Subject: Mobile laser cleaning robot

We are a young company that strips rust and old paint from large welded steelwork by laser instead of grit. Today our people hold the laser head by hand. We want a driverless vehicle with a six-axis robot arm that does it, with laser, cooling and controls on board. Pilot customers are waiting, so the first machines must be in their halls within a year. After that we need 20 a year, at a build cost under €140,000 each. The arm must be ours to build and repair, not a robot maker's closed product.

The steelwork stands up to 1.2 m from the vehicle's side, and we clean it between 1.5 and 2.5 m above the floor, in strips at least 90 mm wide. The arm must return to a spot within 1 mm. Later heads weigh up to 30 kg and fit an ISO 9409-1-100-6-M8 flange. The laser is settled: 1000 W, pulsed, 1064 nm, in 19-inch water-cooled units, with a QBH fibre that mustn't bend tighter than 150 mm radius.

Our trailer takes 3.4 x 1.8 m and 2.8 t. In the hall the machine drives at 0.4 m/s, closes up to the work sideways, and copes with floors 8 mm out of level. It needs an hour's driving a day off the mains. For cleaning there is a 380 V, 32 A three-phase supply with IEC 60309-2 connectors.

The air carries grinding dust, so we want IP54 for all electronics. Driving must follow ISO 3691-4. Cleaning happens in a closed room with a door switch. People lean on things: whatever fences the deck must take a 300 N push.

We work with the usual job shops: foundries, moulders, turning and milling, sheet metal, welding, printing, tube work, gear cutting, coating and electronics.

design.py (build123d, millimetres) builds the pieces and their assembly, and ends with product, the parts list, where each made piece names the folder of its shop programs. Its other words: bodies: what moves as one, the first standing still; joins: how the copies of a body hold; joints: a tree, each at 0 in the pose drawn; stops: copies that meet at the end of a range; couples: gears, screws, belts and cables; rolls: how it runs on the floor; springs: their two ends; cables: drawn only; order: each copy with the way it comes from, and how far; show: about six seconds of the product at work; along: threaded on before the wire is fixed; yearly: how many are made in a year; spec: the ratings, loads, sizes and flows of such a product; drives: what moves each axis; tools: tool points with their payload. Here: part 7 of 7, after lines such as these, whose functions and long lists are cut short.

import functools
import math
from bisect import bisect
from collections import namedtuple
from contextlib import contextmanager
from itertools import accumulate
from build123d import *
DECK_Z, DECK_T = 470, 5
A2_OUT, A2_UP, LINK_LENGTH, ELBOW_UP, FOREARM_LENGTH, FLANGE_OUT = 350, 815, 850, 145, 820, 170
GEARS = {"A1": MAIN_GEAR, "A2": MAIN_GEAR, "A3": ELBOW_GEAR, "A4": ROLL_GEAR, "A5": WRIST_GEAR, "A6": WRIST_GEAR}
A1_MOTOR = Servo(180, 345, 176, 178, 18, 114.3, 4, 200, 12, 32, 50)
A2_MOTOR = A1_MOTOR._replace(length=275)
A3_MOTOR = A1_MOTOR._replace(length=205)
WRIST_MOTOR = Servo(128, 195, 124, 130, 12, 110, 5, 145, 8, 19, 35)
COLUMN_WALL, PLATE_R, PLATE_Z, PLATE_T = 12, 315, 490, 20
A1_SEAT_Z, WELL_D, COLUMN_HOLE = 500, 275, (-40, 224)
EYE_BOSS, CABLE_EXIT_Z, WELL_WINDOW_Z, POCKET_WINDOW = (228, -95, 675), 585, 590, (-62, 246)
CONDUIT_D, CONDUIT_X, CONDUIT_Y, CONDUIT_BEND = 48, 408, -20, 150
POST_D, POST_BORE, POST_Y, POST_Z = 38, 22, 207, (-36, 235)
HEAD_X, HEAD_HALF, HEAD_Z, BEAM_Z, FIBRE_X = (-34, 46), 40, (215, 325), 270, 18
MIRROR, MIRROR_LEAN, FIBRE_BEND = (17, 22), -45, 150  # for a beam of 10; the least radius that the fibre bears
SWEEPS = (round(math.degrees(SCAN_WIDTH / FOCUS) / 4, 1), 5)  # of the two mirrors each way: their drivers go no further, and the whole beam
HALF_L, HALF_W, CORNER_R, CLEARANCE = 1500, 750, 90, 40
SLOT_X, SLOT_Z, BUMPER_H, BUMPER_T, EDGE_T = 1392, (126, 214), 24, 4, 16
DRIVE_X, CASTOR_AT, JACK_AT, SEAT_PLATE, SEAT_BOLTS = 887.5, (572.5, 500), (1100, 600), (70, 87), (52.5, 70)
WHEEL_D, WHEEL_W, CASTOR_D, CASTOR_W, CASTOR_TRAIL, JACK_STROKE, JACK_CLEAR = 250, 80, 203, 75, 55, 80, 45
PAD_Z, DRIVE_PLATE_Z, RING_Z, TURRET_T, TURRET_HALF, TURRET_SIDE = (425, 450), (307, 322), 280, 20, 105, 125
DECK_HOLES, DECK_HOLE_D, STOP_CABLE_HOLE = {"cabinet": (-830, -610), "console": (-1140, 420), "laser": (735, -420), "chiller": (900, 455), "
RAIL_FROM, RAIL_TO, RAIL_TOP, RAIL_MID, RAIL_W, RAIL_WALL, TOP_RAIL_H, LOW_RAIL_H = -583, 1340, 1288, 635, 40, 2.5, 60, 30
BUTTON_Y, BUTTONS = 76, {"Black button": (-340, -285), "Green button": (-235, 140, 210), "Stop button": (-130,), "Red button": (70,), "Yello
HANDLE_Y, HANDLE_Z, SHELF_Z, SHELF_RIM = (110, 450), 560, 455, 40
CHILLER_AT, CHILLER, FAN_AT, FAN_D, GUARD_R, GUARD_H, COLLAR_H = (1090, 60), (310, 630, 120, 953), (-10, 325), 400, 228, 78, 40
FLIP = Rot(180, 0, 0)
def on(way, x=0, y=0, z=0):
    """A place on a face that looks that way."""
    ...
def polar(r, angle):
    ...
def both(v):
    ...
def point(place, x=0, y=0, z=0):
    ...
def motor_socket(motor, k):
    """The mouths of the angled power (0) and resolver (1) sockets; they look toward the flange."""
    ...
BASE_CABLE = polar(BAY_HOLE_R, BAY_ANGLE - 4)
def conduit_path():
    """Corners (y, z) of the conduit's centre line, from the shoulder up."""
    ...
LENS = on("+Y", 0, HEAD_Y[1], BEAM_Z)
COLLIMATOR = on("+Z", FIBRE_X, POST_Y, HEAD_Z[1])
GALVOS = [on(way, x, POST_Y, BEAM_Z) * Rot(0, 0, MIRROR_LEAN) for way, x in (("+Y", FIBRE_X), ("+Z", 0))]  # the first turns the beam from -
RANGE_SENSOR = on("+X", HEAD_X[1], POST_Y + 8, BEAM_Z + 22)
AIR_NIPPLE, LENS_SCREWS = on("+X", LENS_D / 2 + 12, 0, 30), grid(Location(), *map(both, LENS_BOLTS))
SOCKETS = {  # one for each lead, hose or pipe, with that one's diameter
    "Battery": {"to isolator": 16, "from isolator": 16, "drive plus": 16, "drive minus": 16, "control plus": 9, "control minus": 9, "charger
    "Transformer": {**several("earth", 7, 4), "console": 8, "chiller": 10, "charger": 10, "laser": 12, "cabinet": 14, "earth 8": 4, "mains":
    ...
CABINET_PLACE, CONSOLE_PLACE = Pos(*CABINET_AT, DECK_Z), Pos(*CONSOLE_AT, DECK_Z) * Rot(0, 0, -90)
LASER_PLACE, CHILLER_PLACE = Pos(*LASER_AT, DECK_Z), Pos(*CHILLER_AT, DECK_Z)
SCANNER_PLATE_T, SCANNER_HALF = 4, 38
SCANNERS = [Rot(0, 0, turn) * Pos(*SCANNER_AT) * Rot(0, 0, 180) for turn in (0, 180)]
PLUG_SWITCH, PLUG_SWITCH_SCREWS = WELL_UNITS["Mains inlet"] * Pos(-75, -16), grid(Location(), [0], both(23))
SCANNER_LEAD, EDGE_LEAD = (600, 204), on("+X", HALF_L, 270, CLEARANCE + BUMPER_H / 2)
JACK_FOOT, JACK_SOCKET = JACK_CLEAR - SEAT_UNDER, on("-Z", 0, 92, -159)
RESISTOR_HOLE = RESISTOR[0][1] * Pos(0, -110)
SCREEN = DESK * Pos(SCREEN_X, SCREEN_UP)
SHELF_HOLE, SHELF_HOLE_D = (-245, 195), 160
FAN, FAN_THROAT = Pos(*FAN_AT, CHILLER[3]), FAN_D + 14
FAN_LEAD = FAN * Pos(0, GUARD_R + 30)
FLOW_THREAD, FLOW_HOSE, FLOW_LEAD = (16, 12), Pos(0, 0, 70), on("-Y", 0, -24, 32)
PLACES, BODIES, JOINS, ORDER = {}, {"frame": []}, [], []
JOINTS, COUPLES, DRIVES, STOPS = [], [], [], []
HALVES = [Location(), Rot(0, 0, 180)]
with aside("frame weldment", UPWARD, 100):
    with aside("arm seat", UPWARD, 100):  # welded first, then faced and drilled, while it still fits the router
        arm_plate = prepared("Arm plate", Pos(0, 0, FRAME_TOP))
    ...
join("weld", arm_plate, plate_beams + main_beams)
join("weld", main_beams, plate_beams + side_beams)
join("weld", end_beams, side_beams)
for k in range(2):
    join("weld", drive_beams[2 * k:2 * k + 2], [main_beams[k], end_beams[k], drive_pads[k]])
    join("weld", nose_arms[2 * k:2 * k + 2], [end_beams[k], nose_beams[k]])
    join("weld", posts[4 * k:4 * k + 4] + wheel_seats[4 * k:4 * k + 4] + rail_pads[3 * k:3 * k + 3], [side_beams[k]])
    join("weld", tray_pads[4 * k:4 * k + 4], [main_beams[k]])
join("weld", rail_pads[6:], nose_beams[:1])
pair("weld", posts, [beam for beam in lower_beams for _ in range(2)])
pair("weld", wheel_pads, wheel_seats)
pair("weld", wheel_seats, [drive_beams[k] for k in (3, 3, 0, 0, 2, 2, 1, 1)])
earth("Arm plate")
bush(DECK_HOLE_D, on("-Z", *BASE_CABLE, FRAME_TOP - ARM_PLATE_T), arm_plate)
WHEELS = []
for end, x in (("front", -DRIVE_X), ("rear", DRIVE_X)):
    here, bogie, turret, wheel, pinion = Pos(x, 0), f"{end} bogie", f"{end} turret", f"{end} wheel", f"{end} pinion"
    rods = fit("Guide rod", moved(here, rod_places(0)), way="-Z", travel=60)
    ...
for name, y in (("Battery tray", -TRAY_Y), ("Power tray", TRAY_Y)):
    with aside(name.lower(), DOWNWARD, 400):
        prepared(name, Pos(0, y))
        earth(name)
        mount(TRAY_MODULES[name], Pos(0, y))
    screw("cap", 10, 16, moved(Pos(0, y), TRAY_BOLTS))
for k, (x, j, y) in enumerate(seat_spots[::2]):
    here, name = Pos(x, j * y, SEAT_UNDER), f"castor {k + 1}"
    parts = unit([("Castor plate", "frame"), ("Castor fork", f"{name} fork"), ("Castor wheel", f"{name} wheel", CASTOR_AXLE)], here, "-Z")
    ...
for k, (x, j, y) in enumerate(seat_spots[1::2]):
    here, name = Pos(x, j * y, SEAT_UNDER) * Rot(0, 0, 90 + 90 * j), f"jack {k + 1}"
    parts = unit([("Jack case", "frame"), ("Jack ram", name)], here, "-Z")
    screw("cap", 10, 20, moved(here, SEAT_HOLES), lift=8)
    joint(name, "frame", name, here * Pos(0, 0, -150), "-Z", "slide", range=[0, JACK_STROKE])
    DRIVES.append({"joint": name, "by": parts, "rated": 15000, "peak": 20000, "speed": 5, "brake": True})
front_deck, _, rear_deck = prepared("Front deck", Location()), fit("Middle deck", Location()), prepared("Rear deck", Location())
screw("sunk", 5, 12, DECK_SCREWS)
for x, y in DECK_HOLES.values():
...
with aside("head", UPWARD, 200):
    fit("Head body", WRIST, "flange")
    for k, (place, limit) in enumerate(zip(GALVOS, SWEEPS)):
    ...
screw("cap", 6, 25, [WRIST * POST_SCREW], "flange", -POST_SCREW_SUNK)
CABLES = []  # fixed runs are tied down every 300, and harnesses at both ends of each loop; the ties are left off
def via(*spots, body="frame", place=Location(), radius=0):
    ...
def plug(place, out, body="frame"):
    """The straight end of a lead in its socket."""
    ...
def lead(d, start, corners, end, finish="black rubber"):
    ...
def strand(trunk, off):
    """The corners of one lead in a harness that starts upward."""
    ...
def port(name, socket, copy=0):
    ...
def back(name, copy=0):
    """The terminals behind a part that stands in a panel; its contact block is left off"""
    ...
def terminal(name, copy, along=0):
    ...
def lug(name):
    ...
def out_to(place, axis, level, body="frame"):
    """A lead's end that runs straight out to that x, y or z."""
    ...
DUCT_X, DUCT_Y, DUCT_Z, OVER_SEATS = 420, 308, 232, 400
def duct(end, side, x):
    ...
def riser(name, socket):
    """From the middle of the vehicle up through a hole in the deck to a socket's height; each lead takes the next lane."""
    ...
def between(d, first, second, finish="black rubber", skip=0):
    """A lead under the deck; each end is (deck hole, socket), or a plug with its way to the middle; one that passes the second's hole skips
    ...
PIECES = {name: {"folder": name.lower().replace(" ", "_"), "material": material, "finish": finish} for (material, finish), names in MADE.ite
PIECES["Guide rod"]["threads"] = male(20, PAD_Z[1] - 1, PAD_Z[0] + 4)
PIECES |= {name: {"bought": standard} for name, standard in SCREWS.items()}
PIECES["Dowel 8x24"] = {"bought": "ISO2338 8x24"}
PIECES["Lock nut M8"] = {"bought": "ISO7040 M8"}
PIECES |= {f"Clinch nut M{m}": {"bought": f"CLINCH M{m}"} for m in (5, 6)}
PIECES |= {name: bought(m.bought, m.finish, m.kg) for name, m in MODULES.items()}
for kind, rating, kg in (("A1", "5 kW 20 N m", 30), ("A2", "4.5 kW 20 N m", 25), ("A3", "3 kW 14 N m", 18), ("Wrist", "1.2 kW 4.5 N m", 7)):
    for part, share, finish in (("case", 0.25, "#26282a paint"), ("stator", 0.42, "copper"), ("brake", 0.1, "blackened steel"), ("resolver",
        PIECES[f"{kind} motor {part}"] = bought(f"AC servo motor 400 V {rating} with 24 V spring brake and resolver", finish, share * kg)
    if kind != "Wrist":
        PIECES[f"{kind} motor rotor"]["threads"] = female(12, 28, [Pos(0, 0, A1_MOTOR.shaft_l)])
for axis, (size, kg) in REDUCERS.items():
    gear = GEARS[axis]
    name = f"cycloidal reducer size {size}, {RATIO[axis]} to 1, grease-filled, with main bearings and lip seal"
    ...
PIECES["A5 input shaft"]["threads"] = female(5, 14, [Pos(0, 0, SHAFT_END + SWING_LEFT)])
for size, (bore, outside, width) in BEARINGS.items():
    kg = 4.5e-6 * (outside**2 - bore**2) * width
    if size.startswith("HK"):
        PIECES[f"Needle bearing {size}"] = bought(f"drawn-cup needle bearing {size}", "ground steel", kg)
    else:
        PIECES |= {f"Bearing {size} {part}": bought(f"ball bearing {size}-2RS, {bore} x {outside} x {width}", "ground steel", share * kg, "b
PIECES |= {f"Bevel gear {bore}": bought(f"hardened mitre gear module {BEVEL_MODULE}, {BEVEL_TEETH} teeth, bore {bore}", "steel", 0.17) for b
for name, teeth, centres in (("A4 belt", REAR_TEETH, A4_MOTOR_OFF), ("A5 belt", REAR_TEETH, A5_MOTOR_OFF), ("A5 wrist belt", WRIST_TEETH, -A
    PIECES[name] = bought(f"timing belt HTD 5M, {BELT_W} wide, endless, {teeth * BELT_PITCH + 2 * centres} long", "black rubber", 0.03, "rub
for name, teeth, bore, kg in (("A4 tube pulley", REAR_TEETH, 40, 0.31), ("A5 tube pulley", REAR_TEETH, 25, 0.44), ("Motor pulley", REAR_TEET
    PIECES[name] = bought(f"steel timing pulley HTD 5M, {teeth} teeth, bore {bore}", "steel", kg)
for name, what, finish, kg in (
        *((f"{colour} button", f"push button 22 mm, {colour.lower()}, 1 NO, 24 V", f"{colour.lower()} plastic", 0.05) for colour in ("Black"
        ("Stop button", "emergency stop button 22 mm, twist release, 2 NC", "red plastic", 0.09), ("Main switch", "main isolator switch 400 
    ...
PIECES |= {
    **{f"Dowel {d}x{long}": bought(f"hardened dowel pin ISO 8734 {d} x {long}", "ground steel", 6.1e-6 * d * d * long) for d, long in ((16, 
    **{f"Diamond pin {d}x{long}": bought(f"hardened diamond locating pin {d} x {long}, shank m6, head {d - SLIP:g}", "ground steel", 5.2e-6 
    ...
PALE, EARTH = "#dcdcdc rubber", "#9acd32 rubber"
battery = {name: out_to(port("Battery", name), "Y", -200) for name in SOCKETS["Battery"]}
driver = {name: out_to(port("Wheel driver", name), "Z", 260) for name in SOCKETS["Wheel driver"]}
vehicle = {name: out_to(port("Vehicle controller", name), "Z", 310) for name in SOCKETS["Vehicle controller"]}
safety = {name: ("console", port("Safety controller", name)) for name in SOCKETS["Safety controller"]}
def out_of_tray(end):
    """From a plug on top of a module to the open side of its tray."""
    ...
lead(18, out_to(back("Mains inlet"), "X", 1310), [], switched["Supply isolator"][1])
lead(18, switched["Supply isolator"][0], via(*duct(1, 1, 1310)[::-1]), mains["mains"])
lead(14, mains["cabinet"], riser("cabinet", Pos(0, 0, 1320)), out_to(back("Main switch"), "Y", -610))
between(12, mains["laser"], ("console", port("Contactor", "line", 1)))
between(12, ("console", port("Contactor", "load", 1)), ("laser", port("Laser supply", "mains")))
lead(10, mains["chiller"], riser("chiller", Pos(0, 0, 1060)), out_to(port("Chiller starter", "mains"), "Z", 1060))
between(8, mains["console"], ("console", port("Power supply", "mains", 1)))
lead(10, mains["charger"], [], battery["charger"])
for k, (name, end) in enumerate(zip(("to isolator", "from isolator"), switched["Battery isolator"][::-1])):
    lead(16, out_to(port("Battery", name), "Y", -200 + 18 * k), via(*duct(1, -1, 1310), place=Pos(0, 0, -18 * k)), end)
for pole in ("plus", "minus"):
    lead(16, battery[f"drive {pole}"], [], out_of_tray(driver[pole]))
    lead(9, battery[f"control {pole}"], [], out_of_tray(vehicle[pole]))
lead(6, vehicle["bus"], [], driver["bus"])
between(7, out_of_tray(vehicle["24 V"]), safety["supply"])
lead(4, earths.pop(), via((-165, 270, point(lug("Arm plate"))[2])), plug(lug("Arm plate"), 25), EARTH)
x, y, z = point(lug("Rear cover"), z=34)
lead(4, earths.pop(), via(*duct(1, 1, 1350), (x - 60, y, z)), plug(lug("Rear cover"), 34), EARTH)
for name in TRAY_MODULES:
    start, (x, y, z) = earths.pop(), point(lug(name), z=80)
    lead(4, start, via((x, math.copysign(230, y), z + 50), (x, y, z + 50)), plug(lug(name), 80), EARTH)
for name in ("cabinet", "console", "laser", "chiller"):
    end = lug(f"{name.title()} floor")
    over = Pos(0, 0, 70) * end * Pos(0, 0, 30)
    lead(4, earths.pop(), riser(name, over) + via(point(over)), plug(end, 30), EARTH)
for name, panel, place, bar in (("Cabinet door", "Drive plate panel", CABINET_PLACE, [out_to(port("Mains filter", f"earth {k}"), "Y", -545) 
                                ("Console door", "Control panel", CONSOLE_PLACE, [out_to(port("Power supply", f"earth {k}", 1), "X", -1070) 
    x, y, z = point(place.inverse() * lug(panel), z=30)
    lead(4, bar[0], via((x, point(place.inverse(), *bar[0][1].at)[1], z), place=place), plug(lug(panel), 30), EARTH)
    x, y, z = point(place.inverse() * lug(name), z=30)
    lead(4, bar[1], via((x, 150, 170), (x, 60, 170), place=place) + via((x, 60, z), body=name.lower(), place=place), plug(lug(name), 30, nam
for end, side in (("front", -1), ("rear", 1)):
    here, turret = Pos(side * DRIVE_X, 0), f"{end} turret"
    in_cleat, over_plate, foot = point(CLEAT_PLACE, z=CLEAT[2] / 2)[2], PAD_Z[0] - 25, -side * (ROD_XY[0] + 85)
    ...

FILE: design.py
for k, place in enumerate(PLACES["Jack case"], 1):
    x, y, z = point(place * JACK_SOCKET)
    end, side = math.copysign(1, x), math.copysign(1, y)
    lead(7, out_of_tray(vehicle[f"jack {k}"]), via(*duct(end, side, JACK_AT[0] - 110), (end * (JACK_AT[0] - 110), y, 50)), plug(place * JACK_SOCKET, z - 50))
for k, end in enumerate((1, -1)):
    lead(5, out_of_tray(vehicle[f"track {k + 1}"]), via(*duct(end, end, 1310)), out_to(port("Track sensor", "signal", k), "X", end * 1310))

# The stop circuit: what the safety controller reads, and what it cuts
for k, (half, end) in enumerate(zip(HALVES, (1, -1)), 1):
    scanner = plug(SCANNERS[k - 1] * on("+Y", 0, SCANNER_HALF, 22), 30) + via((SLOT_X + 30, *SCANNER_LEAD), (1310, *SCANNER_LEAD), place=half)
    between(5, scanner + via(*duct(end, end, 1310)[::-1]), safety[f"scanner {k}"])
    between(4, out_to(half * EDGE_LEAD * Pos(0, 0, BUMPER_T) * FLIP, "X", end * 1310) + via(*duct(end, end, 1310)[::-1]), safety[f"edge {k}"])
for k, place in enumerate(RAIL_STOPS, 1):
    x, y, z = point(place)
    side, (hole_x, hole_y), inside = math.copysign(1, y), STOP_CABLE_HOLE, y - math.copysign(RAIL_W / 2 + 4, y)
    up = via((-476, side * 330, DUCT_Z), (-476, side * 330, OVER_SEATS), (hole_x, side * hole_y, OVER_SEATS), (hole_x, side * hole_y, DECK_Z + 40), (hole_x - 16, inside, DECK_Z + 100), (hole_x - 16, inside, z - 30), (x - 68, inside, z - 30), (x - 68, inside, z + 11))
    between(5, plug(place * on("-X", -28, -side * 10, 11), 14) + up[::-1] + via((-DUCT_X, -200, DUCT_Z)) * (side < 0), safety[f"rail stop {k}"], "#ff6a24 rubber", skip=2 * (side > 0))
between(4, ("laser", back("Key switch")), safety["key"])
between(4, out_to(back("Interlock socket"), "X", 1310) + via(*duct(1, -1, 1310)[::-1]), safety["room"])
between(5, out_to(PLUG_SWITCH * on("-Z", z=-20), "X", 1310) + via(*duct(1, -1, 1310)[::-1]), safety["mains plug"])
for d, name, terminals in ((5, "enabling", back("Pendant socket") * Pos(-4, 0)), (4, "mode", back("Mode selector"))):
    lead(d, out_to(port("Safety controller", name), "X", -1060), [], plug(terminals, 40))
between(5, out_of_tray(driver["STO"]), safety["STO"])
between(5, battery["contactor"], safety["drive contactor"])
between(6, out_of_tray(vehicle["safety"]), safety["vehicle"])
between(7, safety["robot"], ("cabinet", port("Robot computer", "safety")))
between(6, safety["laser interlock"], ("laser", port("Laser supply", "interlock")))

# Buses
between(7, ("console", port("Scan card", "laser")), ("laser", port("Laser module", "control")))
between(7, ("junction", port("Junction box", "bus")), ("cabinet", port("Robot computer", "resolvers")))
between(6, ("console", port("Scan card", "robot")), ("cabinet", port("Robot computer", "scan card")))

between(6, out_of_tray(vehicle["robot"]), ("cabinet", port("Robot computer", "vehicle")))
for name, terminals in (("pendant", back("Pendant socket") * Pos(4, 0)), ("network", back("Network socket"))):
    between(6, ("console", terminals), ("cabinet", port("Robot computer", name)))

# Inside the robot cabinet and the console
IN_CABINET = [(12, back("Main switch"), port("Mains filter", "in")), (12, port("Mains filter", "out"), port("Contactor", "line")), (12, port("Contactor", "load"), port("Supply module", "mains")),
              (8, port("Mains filter", "control"), port("Power supply", "mains")), (6, port("Power supply", "out 1"), port("Robot computer", "supply")), (6, port("Power supply", "out 2"), terminal("supply", 0)),
              (5, port("Robot computer", "contactor"), port("Contactor", "coil")), (6, port("Robot computer", "brakes"), terminal("inputs", 0))]
for k, along in enumerate(both(22.5)):
    IN_CABINET += [(12, port("Supply module", f"link {k + 1}"), port("Servo pack", "link", k)), (6, port("Robot computer", f"pack {k + 1}"), port("Servo pack", "bus", k)),
                   (6, terminal("outputs", 0, along), port("Servo pack", "brakes", k)), (4, port("Power supply", f"out {k + 3}"), PLACES["Cabinet fan"][k] * on("-Z", -57.5, 0, -38))]
IN_CONSOLE = [(6, port("Power supply", "out 1", 1), port("Scan card", "supply")), (6, port("Safety controller", "lamp supply"), terminal("supply", 1)), (6, port("Safety controller", "lamps"), terminal("inputs", 1)),
              (5, port("Safety controller", "laser contactor"), port("Contactor", "coil", 1)), (4, terminal("outputs", 1, -37.5), port("Air valve", "coil"))]
for axis, level, leads in (("Y", -545, IN_CABINET), ("X", -1070, IN_CONSOLE)):
    for d, a, b in leads:
        lead(d, out_to(a, axis, level), [], out_to(b, axis, level))
lead(8, out_to(port("Supply module", "resistor"), "Y", -520), via(point(RESISTOR_HOLE, z=-110), place=CABINET_PLACE),
     [corner._replace(radius=26) for corner in out_to(port("Braking resistor", "link"), "Y", point(CABINET_PLACE * RESISTOR_HOLE)[1])])
lead(5, out_to(port("Robot computer", "status"), "Y", -580), via((-680, -580, 1100)) + via((-680, -670, 1285), body="cabinet door"), out_to(back("Status panel"), "Y", -670, "cabinet door"))
lead(6, out_to(port("Scan card", "screen"), "X", -1070), [], plug(CONSOLE_PLACE * SCREEN * on("-Z", z=-32), 60))
for k, button in enumerate((back(name, n) for name, xs in BUTTONS.items() for n in range(len(xs))), 1):
    lead(4, out_to(port("Safety controller", f"button {k}"), "X", -1100), [], plug(button, 40))
for name, along in (("Beacon base", -22.5), ("Tower body", 15)):
    lead(5, out_to(terminal("outputs", 1, along), "X", -1090), via((-1090, point(back(name))[1], 1240)), out_to(back(name), "Z", 1240))
between(6, out_to(back("Air coupling"), "X", 1300) + via(*duct(1, 1, 1300)[::-1]), ("console", port("Air valve", "in")), PALE)

# Water: tank, pump, then one circuit through the laser module and one through the collimator, and back to the tank; the gauges read the pump's delivery
shelf_hole = [point(LASER_PLACE, *SHELF_HOLE, SHELF_Z + z) for z in (-90, 62)]
lead(14, plug(port("Laser supply", "diodes"), 120), via(*shelf_hole), plug(port("Laser module", "diodes"), 80))
lead(4, plug(port("Laser supply", "earth"), 120), via(*shelf_hole, place=Pos(15, 45)) + via(point(Pos(0, 0, 56) * lug("Laser shelf"), z=60)), plug(lug("Laser shelf"), 60), EARTH)
lead(16, out_to(port("Water tank", "outlet"), "Y", point(port("Water pump", "suction"))[1]), [], plug(port("Water pump", "suction"), 0)[:1], PALE)
for k, name in enumerate(("water in", "water out")):
    laser, chiller = (PLACES["Hose union"][n] * Pos(0, 0, 20) for n in (k, 2 + k))
    lead(12, plug(back("Hose union", k), 80), via(*shelf_hole, place=Pos(-30, 20 + 20 * k)), plug(port("Laser module", name), 80), PALE)
    lead(12, out_to(chiller, "X", 670 + 16 * k), via((670 + 16 * k, 260, 660), (670 + 16 * k, -20 + 16 * k, 660), (460, -20 + 16 * k, 720)), via((0, 0, 0), (0, 0, 63), place=laser, radius=38), PALE)
    outlet, inlet = (back("Reducing union", n) if k else back("Hose union", 2 + n) for n in range(2))
    lead(12, out_to(port("Water pump", f"flow {k + 1}"), "Z", 1180), [], plug(outlet, 48), PALE)
    lead(12, out_to(PLACES["Flow switch"][k] * FLOW_HOSE, "Z", 1140), [], plug(inlet, 48), PALE)
    lead(6, out_to(port("Water pump", f"gauge {k + 1}"), "Z", 1060), [], plug(back("Pressure gauge", k), 50), PALE)
lead(16, plug(back("Filler cap"), 100), [], plug(port("Water tank", "filler"), 100), PALE)
for d, name, socket in ((12, "Drain valve", "drain"), (6, "Level glass", "level")):
    lead(d, plug(back(name), 0)[:1], [], plug(port("Water tank", socket), 0)[:1], PALE)

# Refrigerant: compressor, condenser, the tank's coil, and back; and the chiller's leads
lead(10, out_to(port("Compressor", "discharge"), "Z", 1020), via((1240, 470, 1020)), plug(port("Condenser", "gas"), 45), "copper")
lead(8, plug(port("Condenser", "liquid"), 60), via((934, 478, 1020)), out_to(port("Water tank", "liquid"), "Z", 1020), "copper")
lead(10, out_to(port("Water tank", "gas"), "Z", 1020), [], out_to(port("Compressor", "suction"), "Z", 1020), "copper")
starter = {name: out_to(port("Chiller starter", name), "Z", 1200) for name in SOCKETS["Chiller starter"]}
lead(6, plug(back("Chiller display"), 60), [], starter["control"])
for name, load in (("Compressor", port("Compressor", "power")), ("Water pump", port("Water pump", "power")), ("heater", port("Water tank", "heater"))):
    lead(7, starter[name], [], out_to(load, "Z", 1200))
lead(6, starter["fan"], via((0, 0, -100), (0, 0, GUARD_H + 16), place=CHILLER_PLACE * FAN_LEAD), plug(CHILLER_PLACE * FAN * Pos(0, 0, GUARD_H - 6), 22))
for name in ("level switch", "temperature"):
    lead(4, starter[name], [], out_to(port("Water tank", name), "Z", 1200))
for name, sensor in (("pressure", port("Condenser", "pressure")), *((f"flow {k}", place * FLOW_LEAD) for k, place in enumerate(PLACES["Flow switch"], 1))):
    lead(4, starter[name], via((*point(sensor, z=25)[:2], 1200)), plug(sensor, 25))
between(5, out_to(port("Chiller starter", "alarm"), "Z", 1080) + riser("chiller", Pos(0, 0, 1080))[::-1], safety["cooling"])

# The arm's harness: up into the base, round a rolling loop, through the column, up the conduit, and along the forearm
LOOP_R, LOOP_Z, LOOP_TURN, HARNESS_BEND = 220, (130, 340), 215, 65
in_loop = lambda angles, z, **where: via(*((*polar(LOOP_R, a), z) for a in angles), **where)
conduit_corners = [(CONDUIT_X, *corner) for corner in conduit_path()]
TO_COLUMN = (via((*BASE_CABLE, DUCT_Z)) + via((*BASE_CABLE, LOOP_Z[0]), place=BASE, radius=HARNESS_BEND) + in_loop(range(-17, LOOP_TURN + 1, 29), LOOP_Z[0], place=BASE, radius=110)
             + in_loop(range(LOOP_TURN, 130, -30), LOOP_Z[1], body="column", place=BASE, radius=110) + via((*COLUMN_HOLE, LOOP_Z[1]), body="column", place=COLUMN, radius=HARNESS_BEND))
TO_ELBOW = (via((*COLUMN_HOLE, CABLE_EXIT_Z), (330, COLUMN_HOLE[1], CABLE_EXIT_Z), (CONDUIT_X, 440, 520), body="column", place=COLUMN, radius=HARNESS_BEND)
            + via((CONDUIT_X, conduit_corners[0][1] + 70, conduit_corners[0][2] - 70), body="link", place=LINK, radius=50) + via(*conduit_corners[1:3], body="link", place=LINK, radius=CONDUIT_BEND)
            + via((0, 0, 90), body="link", place=CONDUIT_TOP, radius=45) + via((CONDUIT_X, 330, LINK_LENGTH - 10), body="link", place=LINK, radius=90))
ALONG_FOREARM = via((112, 440, 245), (112, -340, 245), (112, -340, 0), body="forearm", place=FOREARM, radius=50)
IN_BOX = via((100, 440, 345), (100, -120, 345), (-130, -120, 345), (-130, 170, 345), (60, 400, 345), body="forearm", place=FOREARM, radius=100)
WRIST_BOW = via((110, 560, 300), (290, 700, 150), (290, 860, 150), body="forearm", place=FOREARM, radius=100)  # slack for the half turn each way that A4 and A6 are limited to with this head
TO_HEAD = via((105, 180, 105), (105, 300, 105), body="flange", place=WRIST, radius=50)
ring_spots = [polar(14, 360 * k / 13) for k in range(13)]
outer_spots = [polar(24, a) for a in (0, 30, 180, 210)]


def up_the_arm(d, start, trunk, off, corners, end, finish="black rubber"):
    """A lead from a socket behind a deck hole into the harness, and out of it at its own place."""
    lead(d, start[0], start[1][::-1] + via((BASE_CABLE[0] + off[0], BASE_CABLE[1] + off[1], DUCT_Z)) + strand(TO_COLUMN + trunk, off) + corners, end, finish)


def source(hole, socket, out=50):
    return plug(socket, out), riser(hole, socket)


for n, (axis, kind) in enumerate(zip(GEARS, (A1_MOTOR, A2_MOTOR, A3_MOTOR, WRIST_MOTOR, WRIST_MOTOR, WRIST_MOTOR))):
    for k, d in enumerate((8 if kind == WRIST_MOTOR else 12, 6)):
        socket = MOTORS[axis][0] * motor_socket(kind, k)
        start = source("junction", port("Junction box", axis), 36) if k else source("cabinet", port("Servo pack", f"motor {n % 3 + 1}", n // 3), 70)
        if axis < "A3":
            off, (x, y, z) = outer_spots.pop(), point(COLUMN.inverse() * socket)
            inside = [(x, COLUMN_HOLE[1], WELL_WINDOW_Z), (x, y, WELL_WINDOW_Z)] if axis == "A1" else [(POCKET_WINDOW[0] + 12 - 24 * k, y, 640), (POCKET_WINDOW[0] + 12 - 24 * k, y, z)]
            trunk = via((*COLUMN_HOLE, PLATE_Z + 30), (*COLUMN_HOLE, PLATE_Z + 60), body="column", place=COLUMN)
            up_the_arm(d, start, trunk, off, via(*inside, body="column", place=COLUMN), plug(socket, 0, "column")[:1])
            continue
        off, (x, y, z) = (0, 0) if (axis, k) == ("A3", 0) else ring_spots.pop(), point(FOREARM.inverse() * socket)
        trunk, inside = (ALONG_FOREARM[:1], [(118, 290 - 14 * k, 5), (-125, 290 - 14 * k, 5), (-125, y, z)]) if axis == "A3" else (ALONG_FOREARM, [(112, -375 - 12 * k, z + 40 * (axis == "A5"))] * (axis != "A6") + [(x, -375 - 12 * k, z)])
        up_the_arm(d, start, TO_ELBOW + trunk, off, via(*inside, body="forearm", place=FOREARM), plug(socket, 0, "forearm")[:1])

at_head = lambda *spots, radius=0: via(*spots, body="flange", place=WRIST, radius=radius)
collimator = WRIST * COLLIMATOR
for d, start, corners, end in (
        (6, source("console", port("Air valve", "out")), [], plug(WRIST * LENS * AIR_NIPPLE, 30, "flange")),
        *((6, (plug(PLACES["Reducing union"][k] * Pos(0, 0, 20), 70), riser("junction", Pos(0, 0, 640)) + via((690, 340, 640))), at_head((75, 260, HEAD_Z[1] + z)), plug(collimator * on("+X", 20, 0, z), 30, "flange"))
          for k, z in enumerate((140, 152))),
        (5, source("console", port("Scan card", "mirror 1")), at_head((70, 130, 180)), plug(WRIST * GALVOS[0] * on("-Z", z=-58), 25, "flange")),
        (5, source("console", port("Scan card", "mirror 2")), at_head((80, 250, -65)), plug(WRIST * GALVOS[1] * on("-Z", z=-58), BEAM_Z + 7, "flange")),
        (5, source("console", port("Scan card", "range")), [], plug(WRIST * RANGE_SENSOR * Pos(0, 0, 80), 22, "flange"))):
    up_the_arm(d, start, TO_ELBOW + IN_BOX + WRIST_BOW + TO_HEAD + at_head((105, 300, 300)), ring_spots.pop(), corners, end, PALE)

# The fibre bends too wide for the base: its loop for A1 lies on the deck and hangs close beside the shoulder, 100 inside the rails at every angle.
# From the laser to the conduit it runs in a 14 mm armour of interlocked steel, which bears a boot and can't bend below the fibre's least radius.
# It climbs the conduit, swings round at the elbow, turns in the box and arches into the collimator.
bend, fibre, beside, on_deck = dict(radius=FIBRE_BEND), port("Laser module", "fibre"), Pos(16, 0), DECK_Z + 8
(x, y, z), below = point(fibre), point(CONDUIT_MOUTH * beside, z=75)
DECK_LOOP = via((x - 170, y, z), (722, -420, on_deck), (640, 345, on_deck), (-120, 345, on_deck), (-120, 650, on_deck), (130, 650, on_deck), (*below[:2], on_deck), **bend) + via(below, body="link", **bend)
lead(14, plug(fibre, 8)[1:], DECK_LOOP, plug(CONDUIT_MOUTH * beside, 8, "link")[1:])
lead(6, plug(fibre, 0)[:1],
     DECK_LOOP + via(*conduit_corners[1:3], body="link", place=LINK * beside, **bend) + via((0, 0, 125), body="link", place=CONDUIT_TOP * beside, **bend)
     + via((CONDUIT_X + 16, -20, LINK_LENGTH + 245), body="link", place=LINK, **bend)
     + via((440, 520, 260), (131, 520, 345), (131, -185, 345), (-171, -185, 345), (-171, 715, 345), body="forearm", place=FOREARM, **bend)
     + at_head((-30, POST_Y - 310, HEAD_Z[1] + 395), (FIBRE_X, POST_Y, HEAD_Z[1] + 395), **bend), plug(collimator * Pos(0, 0, 240), 0, "flange")[:1], PALE)


product = {
    "name": "Mobile laser cleaning robot",
    "yearly": 20,
    "pieces": PIECES,
    "bodies": BODIES,
    "joins": JOINS,
    "joints": JOINTS,
    "stops": STOPS,
    "couples": COUPLES,
    "drives": DRIVES,
    "springs": [{"copy": f"Drive spring-{k + 1}", "from": ["front bogie" if k < 4 else "rear bogie", point(place)], "to": ["frame", point(place, z=PAD_Z[0] - DRIVE_PLATE_Z[1])]}
                for k, place in enumerate(PLACES["Drive spring"])],
    "rolls": {"along": [1, 0, 0], "wheels": WHEELS},
    "tools": [{"on": "Tool flange-1", "at": point(WRIST, 0, FLANGE_OUT), "payload_kg": 30}],
    "cables": CABLES,
    "order": ORDER,
    "show": [
        {"move": {"roll": 400}, "seconds": 1},
        {"move": {"front steering": 90, "rear steering": 90, **{f"jack {k}": JACK_CLEAR for k in range(1, 5)}}, "seconds": 0.5},
        {"move": {"A1": 25, "A2": -35, "A3": 5, "A4": -40, "A5": 36, "A6": 34, "fan": 720}, "seconds": 1.2},
        {"move": {"A1": -25, "A4": 40, "A6": -34, "mirror 1": SWEEPS[0], "mirror 2": SWEEPS[1], "fan": 1440}, "light": True, "seconds": 1.2},
        {"move": {"A2": -45, "A3": -5, "A5": 54, "A4": 31, "A6": -19, "mirror 1": -SWEEPS[0], "mirror 2": -SWEEPS[1], "fan": 1800}, "seconds": 0.5},
        {"move": {"A1": 25, "A4": -31, "A6": 19, "mirror 1": SWEEPS[0], "mirror 2": SWEEPS[1], "fan": 2520}, "seconds": 1.2},
        {"move": {"A1": 0, "A2": 0, "A3": 0, "A4": 0, "A5": 0, "A6": 0, "mirror 1": 0, "mirror 2": 0, "fan": 2880}, "seconds": 1},
    ],
    "spec": {"grams": 2400000, "size": [2 * (HALF_L + BUMPER_T + EDGE_T), None, None], "volts": 380, "watts": 18000},
}
